We supply vegetable growers who want to carry sprayers, seeders and sensors over their beds without a tractor.
Please design a modular, battery-electric farm robot on wheels, to which they can bolt their own implements.

1. Volume: 150 a year. We have a general fabrication and machine shop, with regular suppliers for castings, forgings, extrusions, plastics, rubber, gears, heat treatment, coatings and electronics.
2. Payload: 360 kg, centred on the top deck, with its centre of mass up to 200 mm above the deck.
3. It must straddle a crop 850 mm wide and 600 mm high.
4. Overall limits: 1.7 m wide, 1.4 m long, 1.8 m high. Mass with batteries: 180 kg at most.
5. Implement brackets have holes at a 2 inch (50.8 mm) pitch for 3/8 inch carriage bolts.
6. Top speed 8 km/h. With full payload it must turn on the spot on soil, and climb and descend 10 degrees without stopping to cool.
7. One wheel may ride over a 50 mm ridge at full payload without bending the frame for good.
8. Loaded, on level ground, it must stop from top speed within 1.5 m. Without power it must hold on 15 degrees.
9. It must stop on an operator's button, on a radio command and on contact at the front or rear. One person must be able to free a dead machine for pushing.
10. Three hours of mixed field work per charge. Batteries are changed by hand, without tools.
11. Outdoor use, electrical equipment to IP65.
12. It carries two survey antennas (5/8-11 thread) at least 0.9 m apart with clear sky, a forward camera, a satellite terminal, a beacon and work lamps. Operator controls sit 0.9 to 1.3 m above ground.
13. A tyre must be changeable with hand levers, without opening any drive.

**Design reasoning**

**What soil asks of the wheels**

I allow 160 kg for the machine, so 520 kg rolls at full payload: 5,100 N, or 1,275 N a wheel on four wheels. With rolling resistance of 0.1, a 10 degree slope takes 5,100 x 0.272 = 1,390 N.

Two driven wheels with castors would have to put that down through less than half the weight when they lead uphill. That needs a friction above 0.55, and I count on only 0.5 on soil. So all four wheels drive, and the robot steers by running its sides at different speeds. This saves four steering pivots, but the tyres scrub in a turn. The torque for that is friction x wheel load x radius x wheelbase / track. With 4.80-8 tyres of 210 mm radius, a track of 1,234 mm and a wheelbase of 660 mm, it is 72 N m a wheel. A wheelbase of 1,000 mm would need 108 N m. The climb needs 1,390 x 0.21 / 4 = 73 N m, so both cases ask for the same motor, and I set 75 N m lasting. Rolling resistance adds 27 N m in a turn, which the motor's 140 N m peak must cover for a few seconds.

The short wheelbase costs stability. With the payload at its highest, the combined centre of mass is about 0.91 m up, and the robot tips fore and aft at atan(330/908) = 20 degrees. That is enough for 15.

**Fitting 75 N m inside an 8 inch rim**

Motors in the beams would need chains down each leg, beside the crop. I put them in the hubs. A stator 128 mm in diameter and 23 mm long fits. Driving the wheel directly, it would need 127 kPa of air-gap shear, which is hopeless without forced cooling. One gear stage of 5.43:1 still leaves about 23 kPa. Two stages, each with a 28-tooth sun, three 62-tooth planets and a 152-tooth ring, give (152/28)² = 29.5:1. With 6% lost in the gears, the rotor then gives 2.7 N m at 4.6 kPa.

Both carriers stand still and the second ring turns the shell. There is no freewheel, because skid steering needs torque both ways. At the 140 N m peak the second carrier must hold 140 x (1 + 28/152) = 166 N m. Its hub therefore ends in a hexagon, and an 8 mm arm of 42CrMo4 passes the torque to the fork's outer leg. The suns and planets are case-hardened 16MnCr5, the rings are broached 42CrMo4, and each ring is greased for life.

Each driver holds its motor to 250 W, which means 75 N m up to 2.5 km/h and about 24 N m at 8 km/h, before gear losses.

The shell is also the rim. It is turned from 6061 tube, and its covers carry the rim flanges. Both sides take the same cover, so we need 1,200 a year, enough for a gravity die. The shell has a deep well, meant to let a tyre lever off with the hub closed.

**A frame that has to twist**

Two beams, 1,016 mm long, carry the wheels in forks, and a bridge joins them above the crop. A pivot between the beams would keep all wheels down, but it needs a large bearing under the payload and lets the deck nod. I leave out both pivot and suspension, and let the folded sections twist.

The 50.8 mm grid means hundreds of square holes, which a laser cuts with the blank. Beams and bridge are folded from 4 mm 5052 sheet, with 6 mm floors welded under the beams, and powder coated. The two beams and the bridge centre weigh about 18 kg after cutouts; steel of that thickness would add some 34 kg and break the mass limit.

Bending is easy. The payload at mid-span gives 3,530 x 1.234 / 4 = 1,090 N m, or about 13 MPa through the bridge's windows and holes. Twist is the harder case, and it passes through the inner ends of the bridge's feet. Each foot runs 12 mm past the beam's inner edge and ends in a full round of R10, which keeps a sharp notch away from the load. I estimate 170 MPa there with one wheel on a 50 mm ridge, against a typical yield of 193 (the guaranteed minimum is 160).

The forks are welded from 4 mm S355. In a skid turn 638 N acts sideways at the ground, 519 mm below the fork's top. The two bolts on one side, 127 mm from the other pair, share 2.6 kN. Even in soft A2-50 steel, one M8 screw yields only at 7.7 kN.

End covers and fork guards are moulded in ASA, at 600 a year each. Their deep shapes would take several folded and welded pieces.

**Stopping without power**

A brake that needs current fails when it matters most. Each wheel has a 160 mm disc and a caliper closed by a spring, at 110 N m; an actuator holds it open. Parking on 15 degrees takes 5,100 x 0.259 x 0.21 / 4 = 69 N m.

For stopping, I estimate that each geared rotor counts as 90 kg of moving mass. Four brakes give 2,095 N on 880 kg, or 2.4 m/s². From 8 km/h that is 1.04 m, plus 0.22 m in the 0.1 s before the springs act.

The stop button, radio and four pressure-sensitive bumper edges form a two-channel loop on a safety relay. The relay drops the main contactor and a separate safe supply, which alone feeds gate drivers and brakes. The turning motors cannot feed that supply. A lever in each fork guard releases its brake by hand; on a slope the wheels must be chocked first, so a rubber chock rides on each beam's deck, under a hand screw.

**Packs, leads and boards**

Two 48 V, 15 Ah packs of about 6 kg slide into the bridge's ends. An off-centre socket lets them seat one way up only, and a spring plunger latches them. At an estimated mean draw of 400 W, 1,440 Wh lasts 3.6 hours.

Downhill, the packs take back what the motors return. A brake chopper takes the peaks and what the packs refuse. It lasts at only 130 W, so with full or cold packs a loaded descent is held to 1.2 km/h.

Motor drivers sit in sealed cases on hatches under the beams, and the hatch spreads their heat. An 8 mm lead leaves each hub through a 9 mm bore in the axle. The motor's half of its plug is 11.8 mm across, so it passes the axle nut. Antenna and camera leads run inside the mast.

**Building and reaching things**

Weldments are coated first. Each hub is built on its axle, outward from the stator. Forks and brakes go under the beams, and wheels slide up into open slots. The bridge gets its wired tray and docks, then joins the beams with six M8 screws a side. Hatches, mast, controls, chocks, covers and bumpers follow, and the packs go in last. For service, the power box is unplugged through two hand holes; once the computer's leads are off too, it comes down with its tray.

**Against the list**

- Payload: met for bending of the bridge's centre, at 13 MPa against a yield of at least 160; joints and feet are to be tested under load.
- Crop: met, 968 mm between bumper screw heads for 850, and 694 mm under the lowest bridge screws for 600.
- Size: met, 1,515 mm wide (beacon to bumper screw), 1,272 mm long over the bumpers, 1,601 mm high, within 1,700, 1,400 and 1,800.
- Mass: 160 kg estimated, to be weighed.
- Bracket grid: met along the hole rows of the beams and of the bridge's middle. The bridge's pitch breaks beside the mast's holes, and the rows themselves are further apart than 50.8 mm. The buyer must say whether any bracket spans the break or two rows; if so, the holes must move.
- Speed: 8 km/h on firm ground, up to a rolling resistance of 940 / 2.22 = 423 N, or 0.083 of the weight. Missed on soft soil at full payload, where 940 W against 510 N gives 6.6 km/h. The drivers must allow each motor 510 x 2.22 / (4 x 0.94) = 301 W, if tests show that it stays cool.
- Turn on the spot: to be tested, for a few seconds at a time. Scrub and rolling take 99 N m, within the 140 N m peak.
- Climb: missed with the payload at its highest, else to be tested, with the winding temperature. It takes 73 of 75 N m if the wheels share evenly. With the payload at its highest the upper wheels may slip, and the lower ones then need about 78 N m, so the motor must be enlarged or cooled to last at that.
- Descent: to be tested for heat in motors, packs and chopper. At 10 degrees the wheels need at most 5,100 x 0.174 x 0.21 / 4 = 47 N m each. The motors have 75 N m up to 2.5 km/h, but their 250 W leaves 42 at 4.5 km/h, the limit downhill, where gear losses and rolling resistance must take the rest. It is slow with full or cold packs.
- 50 mm ridge: missed with the weakest sheet allowed, at 170 MPa against 160. With a wheel right off the ground at full payload, I expect slight surface yielding at the feet, so that must stay rare. The feet must be reinforced, the twist worked out anew, as stiffer feet draw more load, and the frame tested.
- Stopping: 1.3 m on the level by calculation, or about 1.35 m if the rear wheels slip with the payload at its highest. That leaves (1.5 - 1.35) / 2.22 = 0.07 s for relay and radio, which must be chosen to be that quick, and the whole stop is to be tested. From 8 km/h it would take about 2.2 m down a 10 degree slope, and up to 3.8 m there if the upper wheels slip with the payload at its highest. So the computer holds it to 4.5 km/h, or 1.25 m/s, downhill. It may gain 0.1 m/s before the springs act, and then slows at 0.76 m/s² in the worst case: 0.13 + 1.35² / (2 x 0.76) = 1.3 m.
- Holding on 15 degrees: missed with the payload at its highest once wet or worn pads lose 5%, else to be tested. It takes 69 of 110 N m if the wheels share evenly, but about 105 on the lower wheels if the upper ones slip, which is a thin margin. Springs and calipers must be stronger, to allow for wet and worn pads; actuators and tipping in a downhill stop must then be checked.
- Stop on button and on radio: both open the relay's loop, which is to be tried out on the machine. A receiver alone would have no command to obey, so a hand transmitter comes with it, and a rubber stud on its back holds it in the control head's holster when nobody carries it.
- Stop on contact: missed between the beams, since the edges cover only 250 mm at each beam's end. They are 58 mm deep, so a loaded robot stops within them only from about 1 km/h. Above that, camera and operator must act first. Each end needs a sensor, proven among crops, that slows the robot to 1 km/h, and downhill to 0.5 km/h, before it reaches a person, and the bridge needs edges above the crop.
- Freeing a dead machine: met, by four hand releases that take about 60 N each.
- Run time: 3.6 hours by calculation, to be tested. Pack change without tools: met, with a hand latch and a handle on each 6 kg pack.
- IP65: not shown. Dock sockets, safety edges, antennas, computer and satellite terminal have no rating yet and must be bought or sealed to it; then the whole is to be tested.
- Antennas: met, 1,044 mm apart for 900, with their tops above everything else. Camera, terminal, beacon and lamps have their mounts.
- Controls: met, with the panel at 1.06 m, between 0.9 and 1.3.
- Tyre change: to be tested, with the wheel out of its fork and the hub closed. The bead passes the flange by only 0.5 mm, and its soft toe must be pressed over.

The model that follows does not yet have the changes to motors, drivers, feet, brakes, sealing and contact sensing that this list still asks for. All of them must be in and tested before release.

design.py (build123d, millimetres) builds the pieces and their assembly, and ends with product, the parts list, where each made piece names the folder of its shop programs. Part 1 of 4:

FILE: design.py
"""A skid-steered field carrier. Two beams on four geared hub motors, joined by a bridge; the front is -y."""

import math
from collections import defaultdict

from build123d import *


# ---- Frame grid and stance
GRID = 50.8
GRID_HOLE = 10.5  # square, for 3/8 inch carriage bolts; round where an M8 clinch nut sits
ROW = 1.125 * GRID  # each hole row from the middle of a side face
WINDOW_H, WIDE, NARROW, WINDOW_R = 54, 90, 42, 4
TRACK, WHEELBASE, TYRE_R = 1234, 13 * GRID, 210
SIDES = (-1, 1)

# ---- Sheet: thickness and inside radius
WALL, WALL_R = 4, 5  # beams and bridge, 5052
BRACKET, BRACKET_R = 3, 4  # brackets, 5052
THIN, THIN_R = 2, 2  # hood, holster and shields, 5052
PLATE, PLATE_R = 4, 4  # forks and post shoes, S355
PLAY = 0.15  # each side, between plates that are welded and round the axle's flats
FOLD_PLAY, CHEEK_PLAY = 0.5, 0.4  # each side, between coated folds that nest: wide channels, narrow forks

# ---- Threads: pitch, clearance hole, hole for a clinch nut
PITCH = {3: 0.5, 4: 0.7, 5: 0.8, 6: 1, 8: 1.25, 12: 1.5, 16: 1.5, 20: 1.5, 22: 1.5, 25: 1.5}
CLEAR = {3: 3.4, 4: 4.5, 5: 5.5, 6: 6.6, 8: 9}
CLINCH = {5: (6.4, 8.7, 2), 6: (8.7, 11, 4), 8: (GRID_HOLE, 12.7, 5.5)}  # shank, body, height

# ---- Side beam; its origin is the middle of its underside
BEAM_L, BEAM_W, BEAM_H, BEAM_LIP, BEAM_Z = 20 * GRID, 250, 175, 22, 525
BEAM_TOP = BEAM_Z + BEAM_H
BEAM_HOLES = [k * GRID for k in range(-9, 10)]
BEAM_WINDOWS = [(2 * k * GRID, NARROW if k % 2 else WIDE) for k in range(-4, 5)]
TOP_ROW, TOP_WINDOW_W = 1.75 * GRID, 50
FOOT_Y, BUMPER_Y, COVER_SCREW_IN = 4 * GRID, 9 * GRID, 10
BEACON_AT, CONTROL_AT, LAMP_AT = (-TOP_ROW, -8 * GRID), (0, -6 * GRID), (0, -9 * GRID)
CHOCK_AT, CHOCK_TOE = (0, 7 * GRID), 12  # a wheel chock rides on each beam; the hand screw holds its toe, which is this thick
FOOT_BOLTS = [(k * TOP_ROW, e * FOOT_Y) for e in SIDES for k in (-1, 0, 1)]
BEACON_BOLTS, CONTROL_BOLTS = ([(x, y + e * GRID) for e in SIDES] for x, y in (BEACON_AT, CONTROL_AT))
FLOOR_W, FLOOR_T, OPENING, HATCH = 230, 6, (164, 324), (200, 372)  # floor and driver hatch
HATCH_SCREWS = [(s * 60, e * 174) for s in SIDES for e in SIDES]
BULKHEAD_Y, BULKHEAD_WINDOW = (3.75 * GRID, 341), (180, 130)  # under the bridge; over the forks and under the posts
LEAD_U, LEAD_HOLE = 94.5, 16  # motor and brake leads leave the floor beside the fork legs, through holes that pass their plugs
BUMPER_LEAD = (60, 480)
FLOOR_LEADS = [(s * LEAD_U, e * WHEELBASE / 2) for e in SIDES for s in SIDES] + [(BUMPER_LEAD[0], e * BUMPER_LEAD[1]) for e in SIDES]

# ---- End cover, bumper
SHELL_WALL, DRAFT = 3, 1
COVER_RISE, COVER_BEVEL, TONGUE = 18, 22, (4, 140, 18)  # the tongues take the screws
INSERT_D, INSERT_L, TONGUE_GAP = 5, 4, 0.2  # M4 heat-set inserts
BUMPER_OUT, BUMPER_Z, BUMPER_H, BUMPER_EYE = 70, -57, 68, 17  # ahead of the beam, below its underside
BUMPER_ARM, HEEL, STOP_EAR = BEAM_W / 2 + FOLD_PLAY + BRACKET, (42, -9, 2), (14, 26)  # a heel on each arm bears on an ear of the floor: from the beam's end, low, high; the ear's tip and root
EDGE_L, EDGE_H, EDGE_DEPTH, EDGE_SCREWS = 250, 36, 58, (-100, 0, 100)

# ---- Bridge; its origin is the middle of the plane of the beam tops
END_W, END_H, END_IN, END_TIP, END_FOOT = 341, 184, 341, 686, 220
END_OUT, FOOT_IN = TRACK / 2 + BEAM_W / 2 - 4, TRACK / 2 - BEAM_W / 2 - 12
FOOT_RELIEF = 20  # wide and high: the frame twists here, so each foot runs past the beam's edge and ends in a full round
CENTRE_L, CENTRE_W, CENTRE_LIP = 1090, END_W - 2 * (WALL + FOLD_PLAY), 36
CENTRE_TOP = END_H - WALL
CENTRE_Z = CENTRE_TOP - BEAM_H
BRIDGE_MID = CENTRE_Z + BEAM_H / 2
MAST_X, MAST_Y = 262, -TOP_ROW
CENTRE_HOLES = [k * GRID for k in range(-4, 5)] + [s * x for s in SIDES for x in (MAST_X, MAST_X + GRID)]
CENTRE_WINDOWS = [(k * 3 * GRID, WIDE) for k in (-1, 0, 1)] + [(s * (MAST_X + GRID / 2), 45) for s in SIDES]
END_HOLES = [(7.25 + k) * GRID for k in range(6)]
END_WINDOWS = [(7.75 * GRID, 45), (9.75 * GRID, WIDE), (11.75 * GRID, 45)]
END_TOP_WINDOWS = [(10.125 * GRID, WIDE), (12.125 * GRID, NARROW)]
JOINT_X = END_HOLES[0], END_HOLES[3]
PANEL_X, PANEL_LEAD_X = END_HOLES[2], END_HOLES[1] - 4
DECK_RIB_X, DECK_RIB_H = (1.5 * GRID, 4.5 * GRID), 50  # under the payload
TRAY, TRAY_SCREW_Y, STRAP_X, STRAP_W = (670, 320), 143, 150, 40
TRAY_SCREWS = [(s * x, e * TRAY_SCREW_Y) for x in (STRAP_X, 310) for s in SIDES for e in SIDES]
HAND_HOLE = (78, 210)  # under the power box's plugs; they drain the bridge too
DOCK_IN, DOCK_OUT, DOCK_W, DOCK_Z, DOCK_H = 375, 745, 308, 38, 104  # 2.5 clear of the pack on each side
DOCK_SCREWS = [(x, e * 2.5 * GRID) for x in (7.75 * GRID, 10.25 * GRID) for e in SIDES]
DOCK_TAB, DOCK_LIP, DOCK_LIP_FROM = 32, 24, 560
DOCK_BACK, DOCK_BACK_W = DOCK_IN - 6, 220  # the back wall's outer face, and its width
PACK_IN, PACK_OUT, PACK_W, PACK_H = 400, 748, 297, 96
PACK_MID, LOCK_X, LOCK_PIN = DOCK_Z + BRACKET + PACK_H / 2, 730, (5, 10)  # the pin's diameter, and how far it stands in from the wall
CATCH = (10, 9, 12)  # the pack's slot for the pin: length, height, depth
PACK_NOSE = (30, 12)  # length and drop of the taper that finds the dock and pushes the latch's pin aside
SOCKET, SOCKET_Y = (70, 34), -40  # the dock's blind-mate socket is off centre, so that a pack seats one way up only
SOCKET_SCREWS = [(SOCKET_Y + e * 26, PACK_MID) for e in SIDES]
SOCKET_NOSE, NOSE_LEAD, NOSE_PLAY = (40, 20, 21), (6, 2.5), (0.8, 1.6)  # it centres the pack, which the dock's floor carries
OVERTRAVEL = 3  # the pack can go this much past its catch before it meets the socket
BUFFER, BUFFER_THREAD = (15, 30), 6  # two rubber buffers, squeezed by 2, hold the pack against its latch with about 80 N
BUFFERS = [(e * 95, PACK_MID) for e in SIDES]

# ---- Posts, mast and what they carry
TUBE, TUBE_WALL, BAR_H, BAR_L = 38.1, 3, 50.8, 1120
SHOE_L, SHOE_H, SHOE_GAP, SHOE_HOLE = 132, 48, 8, 18  # the hole clears a cable bush
SHOE_HALF = TUBE / 2 + CHEEK_PLAY + PLATE
SHOE_BOLTS = [(-11, 19), (11, 39)]  # staggered, so that the leads pass between them
POST_SLOT, POST_SLOT_AT, POST_PITCH = (34, 16), 66, 3 * GRID  # spare holes run up the sides at that pitch
MAST_L, BEACON_POST_L, CONTROL_POST_L = 560, 515, 345
BAR_Z = BEAM_TOP + CENTRE_TOP + MAST_L + 2 * SHOE_GAP
BAR_SLOTS, BAR_SLOT_H, BAR_SLOT_W = [(144, 104), (374, 86)], 26, 16  # x and length; across, in the sides and in the underside
CLAMP_W, CLAMP_SPLAY, CLAMP_SLOT, CLAMP_GAP = 58, (23, 33), (40, 14), 0.5  # the gap lets the screws squeeze
ANTENNA_X, ANTENNA_LEAD, ANTENNA_BOLT = 522, 38, 15.9  # 5/8-11 UNC survey thread
SHIELD_D, SHIELD_H, SHIELD_BAND, SHIELD_TONGUE, SHIELD_DROP, SHIELD_SEAM = 180, 118, 42, 68, 10, 0.2
HOOD_W, HOOD_L, HOOD_H, HOOD_Z, HOOD_LIP, HOOD_SCREW_X = 100, 240, 80, 5, 12, 62
LENS_D, LENS_Z, CAMERA_SCREW, CAMERA_LEAD = 32, 58, (25, 52), 7
LAMP_SIZE, LAMP_PIVOT, LAMP_Z, LAMP_FORK = 80, 22, 79, 40
LAMP_HALF = LAMP_FORK / 2 + CHEEK_PLAY + BRACKET
HEAD_X, HEAD_D, HEAD_DROP, HEAD_CHEEK, HEAD_SLOPE, HEAD_FLANGE = (-97, 63), 150, 38, 74, 45, 47
STOP_X, STOP_HOLE, STOP_DEEP = -61, 22.5, 50  # IEC 60947-5-1 22 mm panel hole
KEY_AT, PANEL_HOLE, PANEL_DEEP = (-67, -39), 16.2, 36  # IEC 60947-5-1 16 mm panel hole
RESET_AT = (-67, 39)  # behind the stop button
CONTROL_BOX, CONTROL_FLOOR = (56, 128, 66), 6  # sealed against the deck, round the backs of the switches; centred on the stop button
HEAD_GLAND, LINK_GLAND, CAN_AT = (0, 0), (8, 47), [(-6, e * 29) for e in SIDES]  # in its floor
CONTROL_PORTS = [(HEAD_GLAND, 20), (LINK_GLAND, 12)] + [(p, 16) for p in CAN_AT]
RADIO_SCREWS = [(e * 30, -58) for e in SIDES]
HOLSTER_L, HOLSTER_W, HOLSTER_H, HOLSTER_LEAN = 126, 70, 44, 15
HOLSTER_BACK = Plane.XY.rotated((0, -HOLSTER_LEAN, 0))
HOLSTER_SCREWS = [(17, e * 16) for e in SIDES]
TRANSMITTER, TRANSMITTER_FROM = (28, 95), 16  # depth and length; how far down the holster's back it begins
STUD_D, STUD_PLANE = 16, Plane(HOLSTER_BACK.z_dir * 50, (0, 1, 0), HOLSTER_BACK.x_dir)  # the transmitter's stud, on the holster's outer face
PANEL, PANEL_TILT, PANEL_Z = (299, 259, 16), 10.5, 106

# ---- Fork; x along the beam, y up from the axle, z outward
FORK_GAP, FORK_TOP, FORK_TIP = 160, BEAM_Z - FLOOR_T - TYRE_R, -22
FORK_AT_AXLE, FORK_AT_TOP = 90, 120  # half widths
LEG_OUT = FORK_GAP / 2 + PLATE
ARCH_W, ARCH_SPRING, ARCH_RISE = 134, 70, 20
FORK_BOLTS = [(e * 1.5 * GRID, s * 1.25 * GRID) for e in SIDES for s in SIDES]
TORQUE_PLATE, TORQUE_BOLTS = 5, (28, 70)
ARM_T, ARM_HEX, ARM_PLAY, ARM_SCREWS = 8, 22, 0.06, [(k * 20, 45) for k in (-1, 0, 1)]  # the torque arm behind the outer leg
AXLE_SHIM = 2  # the hub is this much narrower than the fork; a slotted shim fills the gap
PLUG_Y, PLUG_L, PLUG_D, CLIP_Y, CLIP_EAR = 180, 64, (11.8, 14), 194, 17  # the motor's half of the plug passes the torque plate and the axle nut
CALIPER_W, CALIPER_Y, CALIPER_EAR, PAD_GAP = 50, (62, 100), 36, 0.5
GUARD_Y, GUARD_HALF, GUARD_DEPTH, GUARD_BEVEL = (-20, FORK_TOP - 4), (72, 113), (17, 41), (6, 16)  # at its foot and its top
GUARD_SCREWS = [(46, 8, 8), (66, 280, 36)]  # x, y, height of the seat

# ---- Brake linkage, drawn released
LEVER_Y, LEVER_R, LEVER_Z, LEVER_SHAFT = 76, 32, (10.5, 13.5), 8  # the caliper's lever lies square to the rod at half stroke
STROKE, LINK, LINK_PLAY = 18, (50, 12, 2), 0.2  # the pads close in the first 7; the link's centres, width and thickness
LEVER_PIN = (math.sqrt(LEVER_R ** 2 - (STROKE / 2) ** 2), LEVER_Y - STROKE / 2)
ROD_X = (LEVER_PIN[0] + LEVER_R) / 2  # in the middle of the pin's arc, so that the link leans less than a degree
ROD_PIN = (ROD_X, LEVER_PIN[1] + math.sqrt(LINK[0] ** 2 - (ROD_X - LEVER_PIN[0]) ** 2))
LINK_Z = LEVER_Z[1] + LINK_PLAY
ROD_D, ROD_Z, ROD_COLLAR = 10, LINK_Z + LINK[2] / 2, (14, 180, 185)  # the collar ends the stroke: diameter, from, to
LINK_PIN, CLIP, CLIP_Z = 5, (4, 9, 0.7), LINK_Z + LINK[2] + LINK_PLAY  # DIN 6799 size 4: groove, outside, thickness
ACTUATOR, ACTUATOR_Y, ACTUATOR_EAR = (80, 100, 26), 220, 46
RELEASE, RELEASE_Y, RELEASE_HUB, RELEASE_LUG = (60, 20), 256, 5.5, 6  # the hand release's length and width; it lies flush in the guard's outer face
RELEASE_SLOT = (RELEASE[1] + 3, 178, RELEASE_Y + 9)  # width, from, to; a finger gets under the lever's tip

# ---- Hub motor
MODULE, SUN_TEETH, PLANET_TEETH, BACKLASH, FACE = 1, 28, 62, 0.08, 10
RING_TEETH = SUN_TEETH + 2 * PLANET_TEETH
ORBIT = MODULE * (SUN_TEETH + PLANET_TEETH) / 2
STAGE = (-6.5, 30)  # where the planets of each stage begin
RING_D, RING_PCD, RING_PLAY = 168, 162, 0.12
RIM_D, RIM_HALF, FLANGE_R, HUB_BORE, COVER_PCD = 202.4, 46, 111, 174, 188
BEAD_W, BEAD_TAPER = 11, 5  # the seats and the beads on them
HUMP, LEDGE = (101.5, 32), (98.5, 24)  # the hump keeps a bead on its seat; a loose bead seals on the slope up to it, and the air lifts it over
WELL_D, WELL_RAMP, WEB_Z = 179, 45, 24  # with one side of its bead in the well, the tyre levers over the flange, and the hub stays shut
VALVE_R, VALVE_HOLE, VALVE_THREAD = 94.5, 12, 10
COVER_SEAT, RIB_TOP, RIB_W, RIB_GAP, RIB_DRAFT = 52, 57, 3.5, 22, 5  # the paired spokes are ribs cast on the cover
SHELL_BEARING_Z, SEAL_Z, DISC_Z = 51, 65, 66
DISC_D, DISC_T, DISC_BORE, DISC_PCD = 160, 2, 48, 62
AXLE_D, AXLE_FLATS, AXLE_ENDS, AXLE_BORE, AXLE_BORE_TO = 16, 12, (-100, 97), 9, -32  # M16 x 1.5 ends
AXLE_SHOULDER = AXLE_SHIM - FORK_GAP / 2
KEY, KEY_L, KEY_SINK = 5, 10, 3  # DIN 6885 A, under the stator
STATOR_Z, STATOR_D, STATOR_BORE, MAGNET_D, ROTOR_D = (-39.5, -16.5), 128, 28, 144, 156
STATOR_SEAT, YOKE_BORE = (-36, -23), 68  # the middle laminations reach in to the axle; the others leave room for the Hall board and the rotor's bearing
SLOT_ROOT, TOOTH_W, COIL_R, COIL_T, SLOT_LINER = 41, 12, (42, 58), 4, 0.3
AIR_GAP, MAGNET_T, MAGNET_GAP, MAGNET_Z = 0.6, 2, 7, (STATOR_Z[0] - 1, STATOR_Z[1] + 1)
ROTOR_BEARINGS, ROTOR_FACE, LID_PCD = (-48, -21.5), -45, (MAGNET_D + ROTOR_D) / 2
ROTOR_WALL, ROTOR_RIM, LID_BACK = 3, -34, -49  # the cup is thick only at its rim, where the lid's screws go in
BOWL_BEARING_Z, CARRIER_D, CARRIER_T, CARRIER_GAP = 15, 108, 7, 1.5
CARRIER_Z = tuple(z + FACE + CARRIER_GAP for z in STAGE)
PLANET_LIP, SHIM = 1.5, 3  # the bearing sits in the middle of the teeth
END_FLOAT, FLOAT_SHIM = 0.2, 1  # the shell floats between its bearings; the shim is chosen by measure, from 0.2 to 2, to leave that float
AXLE_GROOVE, AXLE_SEALED = (7.3, 43, 45.1), 47.5  # floor, from and to for an O-ring 14 x 1.5; end of the second carrier's round bore
KEY_Z = sum(STATOR_SEAT) / 2
SQUARE_D, SQUARE, SQUARE_END, SQUARE_PLAY = 19.4, 17.1, 14.8, 0.06  # four flats take the first carrier's 30.5 N m, at 110 MPa
LEAD_SLOT, LEAD_SLOT_W, LEAD_SLOT_R, AXLE_RELIEF = (-40.5, -29), 12, 3.5, (7.7, AXLE_SHOULDER - 1, AXLE_SHOULDER)  # relief: floor, from, to
MOTOR_LEAD, PHASE_CORE = 8, 2.6  # three cores of 2.5 mm2 and six of 0.14
SUN_SHANK, SUN_SHANK_L, SUN_FACE, SUN_BORE, SUN_LEAD = 25, 6, 12.5, 20, 1.5
PIN_D, PRESS, LEAD_IN = 7, 0.02, 0.4  # the planet pin's shank; interference on the radius of a pressed seat; its chamfer
HALL_D, HALL_BORE, HALL_SCREW_R, BOARD_T = 60, 34, 24, 1.6
HALL_GAP, HALL_PLUG_R, HALL_PLUG = 16, 23.5, 122  # the phase cores lie in the gap; the sockets face it from either side
LUGS, TYRE_HALF, BEAD_D = 18, 58, 201  # the beads wedge onto their seats
N7 = 0.01  # off the radius of a seat that grips a turning outer ring

# Turned outlines, (radius, z)
AXLE = [(AXLE_BORE / 2, AXLE_ENDS[0]), (7, AXLE_ENDS[0]), (8, AXLE_ENDS[0] + 1), (8, AXLE_SHOULDER), (12, AXLE_SHOULDER), (12.5, AXLE_SHOULDER + 1), (12.5, -41), (14, -41), (14, -40),
        (16, -40), (16, STATOR_SEAT[0]), (14 + PRESS, STATOR_SEAT[0]), (14 + PRESS, -22), (13.5, ROTOR_BEARINGS[1]), (12.5, ROTOR_BEARINGS[1]), (12.5, -15.3), (12, -14.8),
        (SQUARE_D / 2, -14.8), (SQUARE_D / 2, SQUARE_END - 1.2), (8.5, SQUARE_END), (8.5, 46.2), (8, 46.7), (8, AXLE_ENDS[1] - 1), (7, AXLE_ENDS[1]), (0, AXLE_ENDS[1])]
SHELL_INSIDE = [(87.7, -RIM_HALF), (HUB_BORE / 2, -44.5), (HUB_BORE / 2, WEB_Z), (78, WEB_Z), (78, STAGE[1]), (RING_D / 2, STAGE[1]), (RING_D / 2, 34),
                (HUB_BORE / 2, 37), (HUB_BORE / 2, 44.5), (87.7, RIM_HALF)]
BEAD_DROP, WELL_HALF = BEAD_W * math.tan(math.radians(BEAD_TAPER)), LEDGE[1] - (LEDGE[0] - WELL_D / 2) / math.tan(math.radians(WELL_RAMP))
RIM = [(RIM_D / 2, RIM_HALF, 0.8), (RIM_D / 2 - BEAD_DROP, RIM_HALF - BEAD_W, 4), (*HUMP, 5), (*LEDGE, 8), (WELL_D / 2, WELL_HALF, 6)]
SHELL_OUTSIDE = RIM + [(r, -z, radius) for r, z, radius in RIM[::-1]]
SPIGOT_R, SPIGOT_Z, SEAL_GROOVE = HUB_BORE / 2 - PRESS, 40.5, (85.4, 42, 44.7)  # groove: floor, from, to; O-ring 170 x 2
COVER_BORE = [(24, SHELL_BEARING_Z), (23.5 - N7, SHELL_BEARING_Z + 0.5), (23.5 - N7, 63), (18, 63), (18, SEAL_Z), (20, SEAL_Z), (20, 69.5), (20.5, 70)]
COVER_BOSS = [(DISC_BORE / 2 - 0.75, 70), (DISC_BORE / 2 - 0.25, 69.5), (DISC_BORE / 2 - 0.25, DISC_Z)]
COVER_FACE = [(38, DISC_Z), (38, RIB_TOP), (39.6, RIB_TOP), (39.8, 55, 1.5), (80, 55, 8), (86, COVER_SEAT, 4), (FLANGE_R - 5, COVER_SEAT, 2), (FLANGE_R - 4, RIB_TOP)]
COVER_RIM = [(FLANGE_R - 1, RIB_TOP), (FLANGE_R, RIB_TOP - 1), (FLANGE_R, RIM_HALF + 3), (FLANGE_R - 3, RIM_HALF), (SPIGOT_R, RIM_HALF), (SPIGOT_R, 41), (SPIGOT_R - 0.5, SPIGOT_Z)]
COVER_INSIDE = [(81.5, SPIGOT_Z), (80, SHELL_BEARING_Z, 3)]
WINDING_ROOM, LID_ROOM = (24, MAGNET_D / 2 - 2, -11), (28, MAGNET_D / 2 - 3, -46.5)  # ring recesses in the rotor cup and its lid: radii, floor
MAGNET_SEAT = [(MAGNET_D / 2 + 0.5, ROTOR_FACE), (MAGNET_D / 2 + PRESS, -44.5), (MAGNET_D / 2 + PRESS, MAGNET_Z[1]), (WINDING_ROOM[1], MAGNET_Z[1])]
ROTOR_INSIDE = [(19, ROTOR_BEARINGS[1]), (18.5 - N7, -21), (18.5 - N7, -14.5), (16.5, -14.5), (16.5, -14), (SUN_SHANK / 2, -14), (SUN_SHANK / 2, STAGE[0] - SUN_LEAD - 0.4),
                (SUN_SHANK / 2 + 0.4, STAGE[0] - SUN_LEAD)]
CUP_R, CUP_BACK = MAGNET_D / 2 + ROTOR_WALL, STAGE[0] - SUN_LEAD
ROTOR_OUTSIDE = [(CUP_R - 0.5, CUP_BACK), (CUP_R, CUP_BACK - 0.5), (CUP_R, ROTOR_RIM + ROTOR_D / 2 - CUP_R), (ROTOR_D / 2, ROTOR_RIM), (ROTOR_D / 2, ROTOR_FACE)]
LID_INSIDE = [(16.5, LID_BACK), (16.5, ROTOR_BEARINGS[0]), (18.5 - N7, ROTOR_BEARINGS[0]), (18.5 - N7, -41.5), (19, -41)]
LID_OUTSIDE = [(22, -41), (22, -43.5), (MAGNET_D / 2 - 0.5, -43.5), (MAGNET_D / 2, -44), (MAGNET_D / 2, ROTOR_FACE), (ROTOR_D / 2, ROTOR_FACE), (ROTOR_D / 2, -47.5),
               (MAGNET_D / 2 - 0.5, -47.5), (MAGNET_D / 2 - 0.5, LID_BACK)]
BOWL_BACK = 18
BOWL_INSIDE = [(84.5, 1), (RING_D / 2, 1.5), (RING_D / 2, STAGE[0] + FACE), (78, STAGE[0] + FACE), (78, BOWL_BEARING_Z), (15.5, BOWL_BEARING_Z), (15 - N7, 15.5), (15 - N7, 22),
               (SUN_SHANK / 2, 22), (SUN_SHANK / 2, STAGE[1] - SUN_LEAD - 0.4), (SUN_SHANK / 2 + 0.4, STAGE[1] - SUN_LEAD)]
BOWL_OUTSIDE = [(20, STAGE[1] - SUN_LEAD), (20, BOWL_BACK), (85.5, BOWL_BACK), (86, 17.5), (86, 1)]
FIRST_CARRIER = [(8.4, CARRIER_Z[0]), (CARRIER_D / 2, CARRIER_Z[0]), (CARRIER_D / 2, CARRIER_Z[0] + CARRIER_T), (15, CARRIER_Z[0] + CARRIER_T), (15, 14.5), (10.5, 14.5), (10.5, BOWL_BEARING_Z), (8.4, BOWL_BEARING_Z)]
CARRIER_MOUTH = [(8.8, CARRIER_Z[1]), (8.52, CARRIER_Z[1] + 0.8), (8.52, AXLE_SEALED), (0, AXLE_SEALED)]
SECOND_CARRIER = [CARRIER_MOUTH[0], (CARRIER_D / 2, CARRIER_Z[1]), (CARRIER_D / 2, CARRIER_Z[1] + CARRIER_T), (15.5, CARRIER_Z[1] + CARRIER_T), (15.5, SHELL_BEARING_Z - FLOAT_SHIM), (12.5, SHELL_BEARING_Z - FLOAT_SHIM),
                  (12.5, 79), (12, FORK_GAP / 2), (0, FORK_GAP / 2)]
CARRIER_HOLE, CARRIER_HOLE_R = 24, 36
PLANET_BORE = [(11.4, FACE), (11 - N7 / 2, FACE - 0.4), (11 - N7 / 2, PLANET_LIP, 0.5), (9.5, PLANET_LIP), (9.5, 0)]
SUN_OUTSIDE = [(SUN_SHANK / 2 - 0.5, -SUN_SHANK_L), (SUN_SHANK / 2 + PRESS, 0.5 - SUN_SHANK_L), (SUN_SHANK / 2 + PRESS, 0)]
PIN = [(0, -2), (5.5, -2), (6, -1.5), (6, 0), (4, 0), (4, 9.2), (PIN_D / 2 + PRESS, 9.7), (PIN_D / 2 + PRESS, 16.5), (3, 17), (0, 17)]
SLEEVE, SPACER = (17.1, 19.4, CARRIER_Z[1] - BOWL_BEARING_Z - 7), (25.1, 28.5, SHELL_BEARING_Z + ROTOR_BEARINGS[0] - END_FLOAT)  # bore, outside, length
BEARINGS = {"608": (8, 12.5, 22, 7), "6005": (25, 32, 47, 12), "6805": (25, 28.8, 37, 7), "6903": (17, 21.2, 30, 7)}  # bore, between the rings, outside, width

# ---- Electrics
CASE, CASE_R, CASE_WALL, CASE_FLOOR, CASE_POCKET_R, DRIVER_Y = (100, 130, 50), 5, 7, 4, 14, 68
CASE_SCREWS, CONTROL_SCREWS = ([(s * (w / 2 - 6), e * (l / 2 - 6)) for s in SIDES for e in SIDES] for w, l, _ in (CASE, CONTROL_BOX))
DRIVER_BOARD, DRIVER_BOARD_R, BOARD_Z, CASE_PAD = (83, 113), 12.5, 9, (27, 40)  # the board lies on four pads, which begin at this x and y
BOARD_SCREWS = [(s * 33, e * 47) for s in SIDES for e in SIDES]
CORD, CORD_GROOVE, CORD_OUT = 2, (2.5, 1.6), 2.75  # O-ring; its groove, and how far outside the pocket it runs
CASE_GLANDS, CASE_GLAND_Z = [(-14, 16), (14, 12)], 38  # x and thread of the motor's and the brake's; they lie above the terminals
TERMINAL_Y, TERMINAL_PITCH, HALL_SOCKET = 47, 7.5, (34, 22)
LID_SOCKET, TRUNK_HEADER = (0, 14), (0, -36)  # the socket's leads reach the header's plug from the side
GAP_PAD, GAP_PAD_AT = (54, 22, 5.6), (-11, 23)  # under the bridge's transistors and shunts, squeezed to 5
JUNCTION_X, JUNCTION, JUNCTION_SCREW = 66, (28, 190, 24), 85
JUNCTION_PORTS = [(k - 2.5) * 25 for k in range(6)]
CONNECTORS = {12: (16, 19, 15, 58), 23: (25, 29, 26, 64)}  # by the coupling's thread: the panel's thread, hexagon, the plug's diameter, length when mated
BOX_X, BOX, BOX_WALL, BOX_BOSS = -95, (270, 240, 84), 3, 10
BOX_SCREWS = [(s * (BOX[0] / 2 - 8), e * (BOX[1] / 2 - 8)) for s in SIDES for e in SIDES]
BOX_ROWS, BOX_PORT_Z = (-86, -56, -26, 4), 62  # in both end walls: front driver, pack, junction box, rear driver
POST_PORT, COMPUTER_GLAND, CHOPPER_GLAND = 34, 62, 88  # in the right wall
BOX_SOCKETS = [(kind, s, y) for s in SIDES for kind, y in zip(("Trunk", "Pack", "Beam", "Trunk"), BOX_ROWS)] + [("Post", 1, POST_PORT)]
COUPLINGS = {"Trunk": 12, "Beam": 12, "Post": 12, "Pack": 23}
BOX_HOLES = [(s, y, CONNECTORS[COUPLINGS[kind]][0]) for kind, s, y in BOX_SOCKETS] + [(1, COMPUTER_GLAND, 12), (1, CHOPPER_GLAND, 16)]
POWER_BOARD, POWER_BOARD_R, POWER_BOARD_Y, POWER_PLUG_X = (230, 140), 3, -40, 88
POWER_PLUGS = {"converter": (-66, 57), "coil": (-42, 57), "contactor": (-16, 57), "chopper": (18, 57), "computer": (50, 57), "post": (86, 58), "relay": (28, 26), "chopper sense": (24, 43)}
POWER_SCREWS = [(j * 109, k * 64) for j in (-1, 0, 1) for k in (-1, 0, 1)]
CONTACTOR, CONVERTER, RELAY, UNIT_EAR = (54, 44, 52), (62, 44, 40), (110, 23, 70), 10
UNITS = {"Contactor": ((8, 62), CONTACTOR), "Converter": ((-83, 62), CONVERTER), "Safety relay": ((-36, 102), RELAY)}
UNIT_SCREWS = {name: [(x + s * (size[0] / 2 + UNIT_EAR), y) for s in SIDES] for name, ((x, y), size) in UNITS.items()}
BOX_BOSSES = [(x, POWER_BOARD_Y + y, 3) for x, y in POWER_SCREWS] + [(*p, 4) for pair in UNIT_SCREWS.values() for p in pair]
COMPUTER_AT, COMPUTER = (215, -70), (150, 110, 56)
COMPUTER_SCREWS = [(s * 36, e * 40) for s in SIDES for e in SIDES]
COMPUTER_PORTS = [(k * 30, -42) for k in range(-2, 3)]  # supply, satellite terminal, left antenna, camera, right antenna
CHOPPER_AT, CHOPPER = (240, 94), (180, 64, 56)
CHOPPER_SCREWS = [(s * 55, e * 20) for s in SIDES for e in SIDES]


# ======== Outlines

def corners(points):
    """The corners (x, y) or (x, y, radius) of a closed outline, each as the start, middle and end of its round."""
    out = []
    for before, here, after in zip(points[-1:] + points[:-1], points, points[1:] + points[:1]):
        p, r = Vector(*here[:2]), here[2] if len(here) > 2 else 0
        a, b = ((Vector(*q[:2]) - p).normalized() for q in (before, after))
        half = math.radians(a.get_angle(b)) / 2
        out.append((p + a * (r / math.tan(half)), p + (a + b).normalized() * (r / math.sin(half) - r), p + b * (r / math.tan(half))) if r else (p, p, p))
    return out


def outline(points):
    """A face within straight lines and rounded corners."""
    area = sum(a[0] * b[1] - a[1] * b[0] for a, b in zip(points, points[1:] + points[:1]))
    rounds = corners(points if area > 0 else points[::-1])
    edges = []
    for (a, middle, b), (c, _, _) in zip(rounds, rounds[1:] + rounds[:1]):
        if (b - a).length > 1e-6:
            edges.append(Edge.make_three_point_arc(a, middle, b))
        if (c - b).length > 1e-6:
            edges.append(Edge.make_line(b, c))
    return Face(Wire(edges))


def bent(points, t, r):
    """The section of a folded sheet, t thick to the left of the points, with the inside radius r."""
    p = [Vector(*q) for q in points]
    ways = [(b - a).normalized() for a, b in zip(p, p[1:])]
    right, left = [], []
    for q, a, b in zip(p, ways[:1] + ways, ways + ways[-1:]):
        across = Vector(-a.Y - b.Y, a.X + b.X) * (t / (1 + a.dot(b)))
        turn = a.cross(b).Z
        radii = (0, 0) if abs(turn) < 1e-6 else (r + t, r) if turn > 0 else (r, r + t)
        right.append((q.X, q.Y, radii[0]))
        left.append((q.X + across.X, q.Y + across.Y, radii[1]))
    return outline(right + left[::-1])


def both(points):
    """The right half of an outline, followed by its mirror image."""
    return points + [(-p[0], *p[1:]) for p in points[::-1] if p[0]]


def oblong(w, h, r=0, at=(0, 0)):
    return outline([(at[0] + s * w / 2, at[1] + e * h / 2, r) for s, e in ((1, -1), (1, 1), (-1, 1), (-1, -1))])


def discs(points, d):
    return [Face(Wire.make_circle(d / 2, Plane((*p, 0)))) for p in points]


def squares(points):
    return [oblong(GRID_HOLE, GRID_HOLE, 0, p) for p in points]


def on(plane, faces):
    return [plane * f for f in faces]


def polar(r, angle):
    return r * math.cos(math.radians(angle)), r * math.sin(math.radians(angle))


def circle_of(d, count, start=0):
    return [polar(d / 2, start + k * 360 / count) for k in range(count)]


def hexagon(across):
    return outline(circle_of(across / math.cos(math.radians(30)), 6))


def turned(points):
    return Plane.XZ * outline(points)


def tapped(d, depth):
    """A blind thread that runs down from z = 0, with its tap drill three pitches deeper."""
    core, end = (d - PITCH[d]) / 2, depth + 3 * PITCH[d]
    return Solid.revolve(turned([(0, 0), (d / 2, 0), (d / 2, -depth), (core, -depth), (core, -end), (0, -end - core * math.tan(math.radians(20)))]), 360, Axis.Z)


def flats(d, across):
    """A round of diameter d with two flats that face x."""
    x, y = across / 2, math.sqrt(d * d - across * across) / 2
    return Face(Wire([Edge.make_line((x, -y), (x, y)), Edge.make_three_point_arc((x, y), (0, d / 2), (-x, y)),
                      Edge.make_line((-x, y), (-x, -y)), Edge.make_three_point_arc((-x, -y), (0, -d / 2), (x, -y))]))


def squared(d, across):
    """A round of diameter d with four flats."""
    x, y = across / 2, math.sqrt(d * d - across * across) / 2
    side = [Edge.make_line((x, -y), (x, y)), Edge.make_three_point_arc((x, y), polar(d / 2, 45), (y, x))]
    return Face(Wire([edge.rotate(Axis.Z, 90 * k) for k in range(4) for edge in side]))


def flanks(count, inner=False):
    """Root, pitch point and tip of each involute flank, 20 degrees. For a ring gear, these are its gaps."""
    pitch, angle = MODULE * count / 2, math.radians(20)
    involute = lambda a: math.tan(a) - a
    thick = math.pi * MODULE / 2 + (BACKLASH if inner else -BACKLASH)
    half = lambda r: math.degrees(thick / 2 / pitch + involute(angle) - involute(math.acos(min(1, pitch * math.cos(angle) / r))))
    radii = (pitch - MODULE, pitch, pitch + 1.25 * MODULE) if inner else (pitch - 1.25 * MODULE, pitch, pitch + MODULE)
    return [[polar(r, (k + inner / 2) * 360 / count + s * half(r)) for r in radii[::-s]] for k in range(count) for s in SIDES]


def gear(count, inner=False):
    sides = flanks(count, inner)
    return Face(Wire([e for a, b in zip(sides, sides[1:] + sides[:1]) for e in (Edge.make_three_point_arc(*a), Edge.make_line(a[2], b[0]))]))


def grid_face(holes, windows, mid, round_at=(), d=GRID_HOLE):
    """What is cut from a side face: two rows of holes with windows between them."""
    spots = [(x, mid + e * ROW) for x in holes for e in SIDES]
    return squares([p for p in spots if p not in round_at]) + discs(round_at, d) + [oblong(w, WINDOW_H, WINDOW_R, (x, mid)) for x, w in windows]


# ======== Beams

def make_side_beam():
    x, lip = BEAM_W / 2, BEAM_W / 2 - BEAM_LIP
    nuts = FOOT_BOLTS + BEACON_BOLTS + CONTROL_BOLTS + [LAMP_AT, CHOCK_AT]
    top = [(k * TOP_ROW, y) for k in (-1, 0, 1) for y in BEAM_HOLES]
    with BuildPart() as beam:
        extrude(Plane.XZ * bent([(lip, 0), (x, 0), (x, BEAM_H), (-x, BEAM_H), (-x, 0), (-lip, 0)], WALL, WALL_R), BEAM_L / 2, both=True)
        side = grid_face(BEAM_HOLES, BEAM_WINDOWS, BEAM_H / 2, [(e * BUMPER_Y, BEAM_H / 2 - ROW) for e in SIDES])
        side += discs([(e * (BEAM_L / 2 - COVER_SCREW_IN), BEAM_H / 2 + s * ROW) for e in SIDES for s in SIDES], CLEAR[4])
        extrude(on(Plane.YZ.offset(-x), side), BEAM_W, mode=Mode.SUBTRACT)
        deck = squares([p for p in top if all(math.dist(p, q) > 1 for q in nuts + [BEACON_AT])]) + discs(nuts, GRID_HOLE) + discs([BEACON_AT], LEAD_HOLE)
        deck += [oblong(TOP_WINDOW_W, w, WINDOW_R, (s * TOP_ROW / 2, y)) for y, w in BEAM_WINDOWS for s in SIDES]
        extrude(on(Plane.XY.offset(BEAM_H), deck), -WALL, mode=Mode.SUBTRACT)
    return beam.part


def fork_bolts():
    return [(u, e * WHEELBASE / 2 + y) for e in SIDES for y, u in FORK_BOLTS]


def make_beam_floor():
    """Welded under the beam's lips; it closes the section and takes the forks. Its four ears stop the bumpers from folding back."""
    x, heel, (tip, root) = FLOOR_W / 2, BEAM_L / 2 - HEEL[0], STOP_EAR
    corner = [(x, heel - root, 3), (BUMPER_ARM + 0.5, heel - tip, 2), (BUMPER_ARM + 0.5, heel), (x, heel, 3), (x, BEAM_L / 2, 3)]
    with BuildPart() as floor:
        with BuildSketch():
            add(outline(both([(p[0], -p[1], *p[2:]) for p in corner[::-1]] + corner)))
            RectangleRounded(*OPENING, 12, mode=Mode.SUBTRACT)
            add(discs(fork_bolts(), CLINCH[8][0]) + discs(HATCH_SCREWS, CLINCH[6][0]) + discs(FLOOR_LEADS, LEAD_HOLE), mode=Mode.SUBTRACT)
        extrude(amount=-FLOOR_T)
    return floor.part


def make_bulkhead():
    """Keeps the beam square and ribs its deck; its cut corners drain."""
    x, y, cut = BEAM_W / 2 - WALL - 2 * PLAY, BEAM_H / 2 - WALL - 2 * PLAY, 8
    with BuildPart() as bulkhead:
        with BuildSketch():
            add(outline(both([(x - cut, -y), (x, cut - y), (x, y - cut), (x - cut, y)])))
            RectangleRounded(*BULKHEAD_WINDOW, 20, mode=Mode.SUBTRACT)
        extrude(amount=WALL / 2, both=True)
    return bulkhead.part


def make_driver_hatch():
    """Carries both drivers, and is their heat spreader."""
    screws = [(x, e * DRIVER_Y + y) for e in SIDES for x, y in CASE_SCREWS] + [(JUNCTION_X, e * JUNCTION_SCREW) for e in SIDES]
    with BuildPart() as hatch:
        with BuildSketch():
            RectangleRounded(*HATCH, 12)
            add(discs(HATCH_SCREWS, CLEAR[6] + 0.4) + discs(screws, CLEAR[4]), mode=Mode.SUBTRACT)
        extrude(amount=-WALL)
    return hatch.part


def cover_body(wall):
    """The end cover's bevelled cushion, or with a wall the room in it."""
    w, h, r, rim = BEAM_W, BEAM_H, WALL + WALL_R, SHELL_WALL
    lean = rim * math.tan(math.radians(2 * DRAFT))
    inset = wall * math.tan(math.atan2(COVER_RISE - rim, COVER_BEVEL) / 2)
    if wall:
        rows = [(wall + 1, 0, r - wall), (COVER_BEVEL + inset, COVER_RISE - wall, 2)]
    else:
        rows = [(0, 0, r), (lean, rim, r), (COVER_BEVEL, COVER_RISE, 3)]
    return Solid.make_loft([(Pos(0, 0, z) * oblong(w - 2 * d, h - 2 * d, radius)).outer_wire() for d, z, radius in rows], ruled=True)


def make_end_cover(drilled=True):
    thick, long, deep = TONGUE
    x = BEAM_W / 2 - WALL - TONGUE_GAP - thick / 2
    with BuildPart() as cover:
        add(cover_body(0))
        add(cover_body(SHELL_WALL), mode=Mode.SUBTRACT)
        tongues = [oblong(thick, long, 1, (s * x, 0)) for s in SIDES]
        extrude(tongues, SHELL_WALL + 1)
        extrude(tongues, deep, dir=(0, 0, -1), taper=DRAFT)
        if drilled:
            extrude(on(Plane.YZ, discs([(e * ROW, -COVER_SCREW_IN) for e in SIDES], INSERT_D)), BEAM_W / 2, both=True, mode=Mode.SUBTRACT)
    return cover.part


def make_bumper_bracket():
    """Origin under the beam's end; the bumper lies toward -y."""
    x, reach, (heel, toe, throat) = BUMPER_ARM, BEAM_L / 2 - BUMPER_Y, HEEL
    top, low, eye = BUMPER_Z + BUMPER_H / 2, BUMPER_Z - BUMPER_H / 2, BEAM_H / 2 - ROW
    arm = [(-BUMPER_OUT, low), (28 - BUMPER_OUT, low, 10), (heel, toe, 3), (heel, throat, 1.5), (reach + BUMPER_EYE + 8, eye + 4, BUMPER_EYE),
           (reach - 4, eye + BUMPER_EYE + 10, BUMPER_EYE), (34 - BUMPER_OUT, top, 10), (-BUMPER_OUT, top)]
    with BuildPart() as bracket:
        extrude(bent([(-x, 2 * reach), (-x, -BUMPER_OUT), (x, -BUMPER_OUT), (x, 2 * reach)], BRACKET, BRACKET_R), 2 * BUMPER_H, both=True)
        extrude(Plane.YZ * outline(arm), x, both=True, mode=Mode.INTERSECT)
        extrude(Plane.XZ.offset(BUMPER_OUT) * outline(both([(76, top), (70, top + 7, 3)])), -BRACKET)
        extrude(on(Plane.YZ, discs([(reach, eye)], CLEAR[8])), x, both=True, mode=Mode.SUBTRACT)
        holes = discs([(u, BUMPER_Z) for u in EDGE_SCREWS], CLEAR[5]) + discs([(s * BUMPER_LEAD[0], BUMPER_Z) for s in SIDES], LEAD_HOLE)
        extrude(on(Plane.XZ.offset(BUMPER_OUT), holes), -BRACKET, mode=Mode.SUBTRACT)
    return bracket.part


# ======== Bridge

def joint_bolts():
    return [(x, BRIDGE_MID + e * ROW) for x in JOINT_X for e in SIDES]


def shoe_bolts(x):
    return [(x, MAST_Y + e * GRID) for e in SIDES]


def make_bridge_centre():
    y, lip = CENTRE_W / 2, CENTRE_W / 2 - CENTRE_LIP
    mirrored = lambda spots: [(s * x, v) for x, v in spots for s in SIDES]
    nuts = mirrored(shoe_bolts(MAST_X)) + shoe_bolts(-PANEL_X)
    rows = [(x, s * (TOP_ROW + e * GRID)) for x in CENTRE_HOLES for s in SIDES for e in SIDES]
    with BuildPart() as centre:
        extrude(Plane.YZ * bent([(lip, CENTRE_Z), (y, CENTRE_Z), (y, CENTRE_TOP), (-y, CENTRE_TOP), (-y, CENTRE_Z), (-lip, CENTRE_Z)], WALL, WALL_R), CENTRE_L / 2, both=True)
        holes = CENTRE_HOLES + [s * x for x in END_HOLES[:4] for s in SIDES]
        side = grid_face(holes, CENTRE_WINDOWS + mirrored(END_WINDOWS[:1] + [(END_HOLES[2] + 8, 45)]), BRIDGE_MID, mirrored(joint_bolts()))
        extrude(on(Plane.XZ.offset(-y), side), CENTRE_W, mode=Mode.SUBTRACT)
        deck = squares([p for p in rows if all(math.dist(p, q) > 1 for q in nuts)]) + discs(nuts, GRID_HOLE) + discs(mirrored(DOCK_SCREWS), CLEAR[6] + 0.4)
        deck += discs([(-MAST_X, MAST_Y), (MAST_X, MAST_Y), (-PANEL_LEAD_X, MAST_Y)], LEAD_HOLE)
        deck += [oblong(w, TOP_WINDOW_W, WINDOW_R, (x, k * TOP_ROW)) for x, w in CENTRE_WINDOWS[:3] + mirrored([(MAST_X + GRID, 36)]) for k in (-1, 0, 1)]
        extrude(on(Plane.XY.offset(CENTRE_TOP), deck), -WALL, mode=Mode.SUBTRACT)
        extrude(on(Plane.XY.offset(CENTRE_Z), discs(TRAY_SCREWS, CLINCH[6][0])), WALL, mode=Mode.SUBTRACT)
    return centre.part

def make_deck_rib():
    """Welded across the bridge, under its deck; the origin is in the middle of its top edge."""
    y, cut = CENTRE_W / 2 - WALL - 2 * PLAY, 8
    with BuildPart() as rib:
        with BuildSketch():
            add(outline(both([(y, -DECK_RIB_H, 3), (y, -cut), (y - cut, 0)])))
        extrude(amount=WALL / 2, both=True)
    return rib.part


def make_bridge_end():
    """Drawn at the right end. It saddles the centre section and stands on the beam."""
    y, bend = END_W / 2, WALL + WALL_R
    section = [(END_FOOT, WALL), (y, WALL), (y, END_H), (-y, END_H), (-y, WALL), (-END_FOOT, WALL)]
    tip = [(END_TIP, END_H), (END_TIP, END_H - bend - 3), (END_OUT, bend + 12), (END_OUT, 0), (END_OUT + 9, 0), (END_OUT + 9, END_H)]
    skirt_end = FOOT_IN - FOOT_RELIEF
    relief = [(x, FOOT_RELIEF, FOOT_RELIEF / 2) for x in (FOOT_IN, skirt_end)]
    with BuildPart() as end:
        extrude(Plane.YZ.offset(END_IN) * bent(section, WALL, WALL_R), END_OUT - END_IN)
        extrude(on(Plane.XZ, [outline(tip), outline([(END_IN, 0), (FOOT_IN, 0), *relief, (skirt_end, bend), (END_IN, bend)])]), END_FOOT, both=True, mode=Mode.SUBTRACT)
        skirt = outline([(END_IN, 1), (skirt_end, 1), (skirt_end, bend), (END_IN, bend)])
        extrude([Plane.XZ.offset(v) * skirt for v in (y - WALL, -y)], WALL)
        extrude(on(Plane.XZ.offset(-y), grid_face(END_HOLES, END_WINDOWS, BRIDGE_MID, joint_bolts(), CLEAR[8] + 0.5)), END_W, mode=Mode.SUBTRACT)
        deck = [oblong(w, TOP_WINDOW_W, WINDOW_R, (x, k * TOP_ROW)) for x, w in END_TOP_WINDOWS for k in (-1, 0, 1)] + discs(DOCK_SCREWS, CLEAR[6] + 0.4)
        deck += squares([(x, s * v) for x, v in shoe_bolts(PANEL_X) for s in SIDES]) + discs([(PANEL_LEAD_X, s * MAST_Y) for s in SIDES], LEAD_HOLE)
        extrude(on(Plane.XY.offset(END_H), deck), -WALL, mode=Mode.SUBTRACT)
        extrude(discs([(TRACK / 2 + u, v) for u, v in FOOT_BOLTS], CLEAR[8] + 1), WALL, mode=Mode.SUBTRACT)
    return end.part


def tray_screws():
    return [(x + u, y + v) for (x, y), screws in (((BOX_X, 0), BOX_SCREWS), (COMPUTER_AT, COMPUTER_SCREWS), (CHOPPER_AT, CHOPPER_SCREWS)) for u, v in screws]


def make_bridge_floor():
    """Carries the power box, the computer and the brake chopper, and comes out downward with them once their plugs are pulled."""
    with BuildPart() as floor:
        with BuildSketch():
            RectangleRounded(*TRAY, 8)
            add(discs(TRAY_SCREWS, CLEAR[6] + 0.9) + discs(tray_screws(), CLEAR[5]), mode=Mode.SUBTRACT)
            add([oblong(*HAND_HOLE, 14, (BOX_X + s * (BOX[0] / 2 + 8 + HAND_HOLE[0] / 2), 0)) for s in SIDES], mode=Mode.SUBTRACT)
        extrude(amount=-WALL)
    return floor.part


def make_floor_strap():
    with BuildPart() as strap:
        with BuildSketch():
            RectangleRounded(STRAP_W, TRAY[1], 4)
            add(discs([(0, e * TRAY_SCREW_Y) for e in SIDES], CLEAR[6] + 0.9), mode=Mode.SUBTRACT)
        extrude(amount=-WALL)
    return strap.part


def make_battery_dock():
    """A tray that hangs from the bridge's deck by four tabs; lips hold the pack down, and the back wall takes its socket and buffers."""
    y, t, bend, top = DOCK_W / 2, BRACKET, BRACKET + BRACKET_R, DOCK_Z + DOCK_H
    start, tab = DOCK_IN + bend, DOCK_SCREWS[1][1] - 14
    channel = lambda z, lip: bent([(-lip, z), (-y, z), (-y, DOCK_Z), (y, DOCK_Z), (y, z), (lip, z)], t, BRACKET_R)
    with BuildPart() as dock:
        extrude(Plane.YZ.offset(start) * bent([(-y, top - bend), (-y, DOCK_Z), (y, DOCK_Z), (y, top - bend)], t, BRACKET_R), DOCK_OUT - start)
        extrude(Plane.YZ.offset(DOCK_LIP_FROM) * channel(top, y - DOCK_LIP), DOCK_OUT - DOCK_LIP_FROM)
        for x in (start, DOCK_SCREWS[2][0] - DOCK_TAB / 2):
            extrude(Plane.YZ.offset(x) * channel(CENTRE_TOP - WALL, tab), DOCK_TAB)
        extrude(Plane.XZ * bent([(DOCK_BACK, top - 24), (DOCK_BACK, DOCK_Z), (start, DOCK_Z)], t, BRACKET_R), DOCK_BACK_W / 2, both=True)
        back = discs(SOCKET_SCREWS, CLEAR[5]) + discs(BUFFERS, CLEAR[4]) + [oblong(32, 28, 6, (SOCKET_Y, PACK_MID))]  # the window passes the lead's plug
        extrude(on(Plane.YZ.offset(DOCK_BACK), back), t, mode=Mode.SUBTRACT)
        sides = discs([(LOCK_X, PACK_MID)], CLINCH[8][0]) + discs(joint_bolts()[-1:], 12)  # the latch; room for the tip of a joint screw
        extrude(on(Plane.XZ.offset(-y), sides), DOCK_W, mode=Mode.SUBTRACT)
        extrude(on(Plane.XY.offset(CENTRE_TOP - WALL), discs(DOCK_SCREWS, CLINCH[6][0])), -t, mode=Mode.SUBTRACT)
        extrude(on(Plane.XY.offset(DOCK_Z), [oblong(110, 200, 12, (x, 0)) for x in (490, 640)]), t, mode=Mode.SUBTRACT)  # drains
    return dock.part


# ======== Posts, mast and control head

def make_post_shoe():
    """The gusseted foot or head of every post; origin on the face that it stands on."""
    x = SHOE_HALF
    with BuildPart() as shoe:
        extrude(Plane.XZ * bent([(-x, SHOE_H), (-x, 0), (x, 0), (x, SHOE_H)], PLATE, PLATE_R), SHOE_L / 2, both=True)
        extrude(Plane.YZ * outline(both([(SHOE_L / 2, 0), (SHOE_L / 2, 18, 3), (TUBE / 2 + 2, SHOE_H, 5)])), x, both=True, mode=Mode.INTERSECT)
        extrude(on(Plane.YZ, discs(SHOE_BOLTS, CLEAR[6])), x, both=True, mode=Mode.SUBTRACT)
        extrude(discs([(0, e * GRID) for e in SIDES], CLEAR[8]) + discs([(0, 0)], SHOE_HOLE), PLATE, mode=Mode.SUBTRACT)
    return shoe.part


def post_holes(length):
    spare = [(0, k * POST_PITCH) for k in (-1, 0, 1) if abs(k) * POST_PITCH < length / 2 - POST_SLOT_AT]
    return [(s * y, s * (z - SHOE_GAP - length / 2)) for y, z in SHOE_BOLTS for s in SIDES] + spare


def post_slots(length):
    return [s * (length / 2 + SHOE_GAP - POST_SLOT_AT) for s in SIDES]


def post(length):
    with BuildPart() as tube:
        with BuildSketch():
            Rectangle(TUBE, TUBE)
            Rectangle(TUBE - 2 * TUBE_WALL, TUBE - 2 * TUBE_WALL, mode=Mode.SUBTRACT)
        extrude(amount=length / 2, both=True)
        extrude(on(Plane.YZ, discs(post_holes(length), CLEAR[6])), TUBE, both=True, mode=Mode.SUBTRACT)
        with BuildSketch(Plane.XZ):
            with Locations([(0, z) for z in post_slots(length)]):
                SlotOverall(*POST_SLOT, rotation=90)
        extrude(amount=TUBE, both=True, mode=Mode.SUBTRACT)
    return tube.part


def make_mast_post():
    return post(MAST_L)


def make_beacon_post():
    return post(BEACON_POST_L)


def make_control_post():
    return post(CONTROL_POST_L)


BAR_HOLES = [  # x, y, diameter, and the wall: 1 the top, -1 the bottom, 0 both
    *[(s * ANTENNA_X, 0, 16.5, 0) for s in SIDES], *[(s * HOOD_SCREW_X, 0, CLEAR[5], 0) for s in SIDES], *[(s * MAST_X, 0, LEAD_HOLE, -1) for s in SIDES],
    *[(s * (ANTENNA_X - ANTENNA_LEAD), 0, LEAD_HOLE, 1) for s in SIDES], (0, CAMERA_LEAD, LEAD_HOLE, 1)]


def make_crossbar():
    with BuildPart() as bar:
        with BuildSketch(Plane.YZ):
            Rectangle(TUBE, BAR_H)
            Rectangle(TUBE - 2 * TUBE_WALL, BAR_H - 2 * TUBE_WALL, mode=Mode.SUBTRACT)
        extrude(amount=BAR_L / 2, both=True)
        with BuildSketch(Plane.XZ):
            for x, length in BAR_SLOTS:
                with Locations((-x, 0), (x, 0)):
                    SlotOverall(length, BAR_SLOT_H)
        extrude(amount=TUBE, both=True, mode=Mode.SUBTRACT)
        with BuildSketch():
            for x, length in BAR_SLOTS:
                with Locations((-x, 0), (x, 0)):
                    SlotOverall(length, BAR_SLOT_W)
        extrude(amount=-BAR_H, mode=Mode.SUBTRACT)
        for x, y, d, wall in BAR_HOLES:
            extrude(discs([(x, y)], d), BAR_H * (wall or 1), both=not wall, mode=Mode.SUBTRACT)
    return bar.part


def make_bar_clamp():
    """A saddle that draws the crossbar down on a post's head."""
    top, foot = CLAMP_SPLAY
    slope = Vector(0, top - foot, BAR_H - CLAMP_GAP).normalized()
    with BuildPart() as clamp:
        extrude(Plane.YZ * bent([(-SHOE_L / 2, CLAMP_GAP), (-foot, CLAMP_GAP), (-top, BAR_H), (top, BAR_H), (foot, CLAMP_GAP), (SHOE_L / 2, CLAMP_GAP)], BRACKET, BRACKET_R), CLAMP_W / 2, both=True)
        extrude(discs([(0, e * GRID) for e in SIDES], CLEAR[8]), CLAMP_GAP + BRACKET, mode=Mode.SUBTRACT)
        with BuildSketch([Plane((0, e * (top + foot) / 2, BAR_H / 2 + 1), (1, 0, 0), (0, e * slope.Z, -slope.Y)) for e in SIDES]):
            SlotOverall(*CLAMP_SLOT)
        extrude(amount=2 * BRACKET, both=True, mode=Mode.SUBTRACT)
    return clamp.part


def shield_edge(x):
    """How far the shield's lower edge has risen at x from its middle: a tongue in front and behind, a band at the sides."""
    return max(0, abs(x) - SHIELD_TONGUE / 2) * (SHIELD_H - SHIELD_BAND) / (SHIELD_D / 2 - SHIELD_TONGUE / 2)


def make_antenna_shield():
    """A rolled ring against reflected signals and branches; its welded seam faces the rear."""
    r, gap = SHIELD_D / 2, math.degrees(SHIELD_SEAM / SHIELD_D)
    with BuildPart() as shield:
        with BuildSketch():
            Circle(r)
            Circle(r - THIN, mode=Mode.SUBTRACT)
            Polygon((0, 0), polar(2 * r, 90 - gap), polar(2 * r, 90 + gap), align=None, mode=Mode.SUBTRACT)
        extrude(amount=SHIELD_H)
        reach = math.degrees(math.acos(SHIELD_TONGUE / SHIELD_D))
        for turn in (0, 180):
            # The edge is cut square to the sheet: a ruled face between two curves on the same rays
            steps = [[s * reach * k / 8 for k in range(9)] for s in SIDES]
            rail = lambda radius: [[(*polar(radius, turn + a), shield_edge(polar(r, a)[0])) for a in half] for half in steps]
            rims = [Wire([Edge.make_spline(half) for half in rail(radius)]) for radius in (r - 2 * THIN, r + THIN)]
            for inner, outer in zip(rims[0].edges(), rims[1].edges()):
                add(Solid.extrude(Face.make_surface_from_curves(inner, outer), (0, 0, -SHIELD_H)), mode=Mode.SUBTRACT)
    return shield.part


def make_shield_floor():
    """Welded between the shield's tongues; the antenna's bolt clamps it under the crossbar."""
    with BuildPart() as floor:
        with BuildSketch():
            add(flats(SHIELD_D - 2 * (THIN + PLAY), SHIELD_TONGUE - 6))
            Circle(8.25, mode=Mode.SUBTRACT)
        extrude(amount=-BRACKET)
    return floor.part


def make_camera_hood():
    """Straddles the crossbar and sits on two tabs; origin in the middle of the bar's underside."""
    x, y, top, bend = HOOD_W / 2, HOOD_L / 2, HOOD_Z + HOOD_H, THIN + THIN_R
    knee, notch = HOOD_Z + HOOD_LIP, TUBE / 2 + 2
    with BuildPart() as hood:
        section = [(x - HOOD_LIP, HOOD_Z), (x, knee), (x, top), (-x, top), (-x, knee), (HOOD_LIP - x, HOOD_Z)]
        extrude(Plane.XZ * bent(section, THIN, THIN_R), y - bend - 1, both=True)
        extrude(Plane.YZ * oblong(2 * notch, 2 * (BAR_H + bend + 2)), x, both=True, mode=Mode.SUBTRACT)
        for s in SIDES:
            tab = [(s * (x - THIN), BAR_H + bend + 3), (s * (x - THIN), BAR_H), (s * (HOOD_SCREW_X + 8), BAR_H)]
            extrude(Plane.XZ * bent(tab[::s], THIN, THIN_R), notch - 3, both=True)
        with BuildPart():
            extrude(Plane.YZ * bent([(y, HOOD_Z), (y, top), (-y, top), (-y, HOOD_Z)], THIN, THIN_R), x, both=True)
            face = [(x - HOOD_LIP, HOOD_Z), (x, knee), (x, top - bend - 3), (x - bend - 1, top - bend - 3), (x - bend - 1, top)]
            extrude(Plane.XZ * outline(both(face)), y, both=True, mode=Mode.INTERSECT)
        front = discs([(0, LENS_Z)], LENS_D) + discs([(s * CAMERA_SCREW[0], CAMERA_SCREW[1]) for s in SIDES], CLEAR[4])
        extrude(on(Plane.XZ.offset(y), front), -THIN, mode=Mode.SUBTRACT)
        extrude(on(Plane.XY.offset(BAR_H), discs([(s * HOOD_SCREW_X, 0) for s in SIDES], CLINCH[5][0])), THIN, mode=Mode.SUBTRACT)
    return hood.part
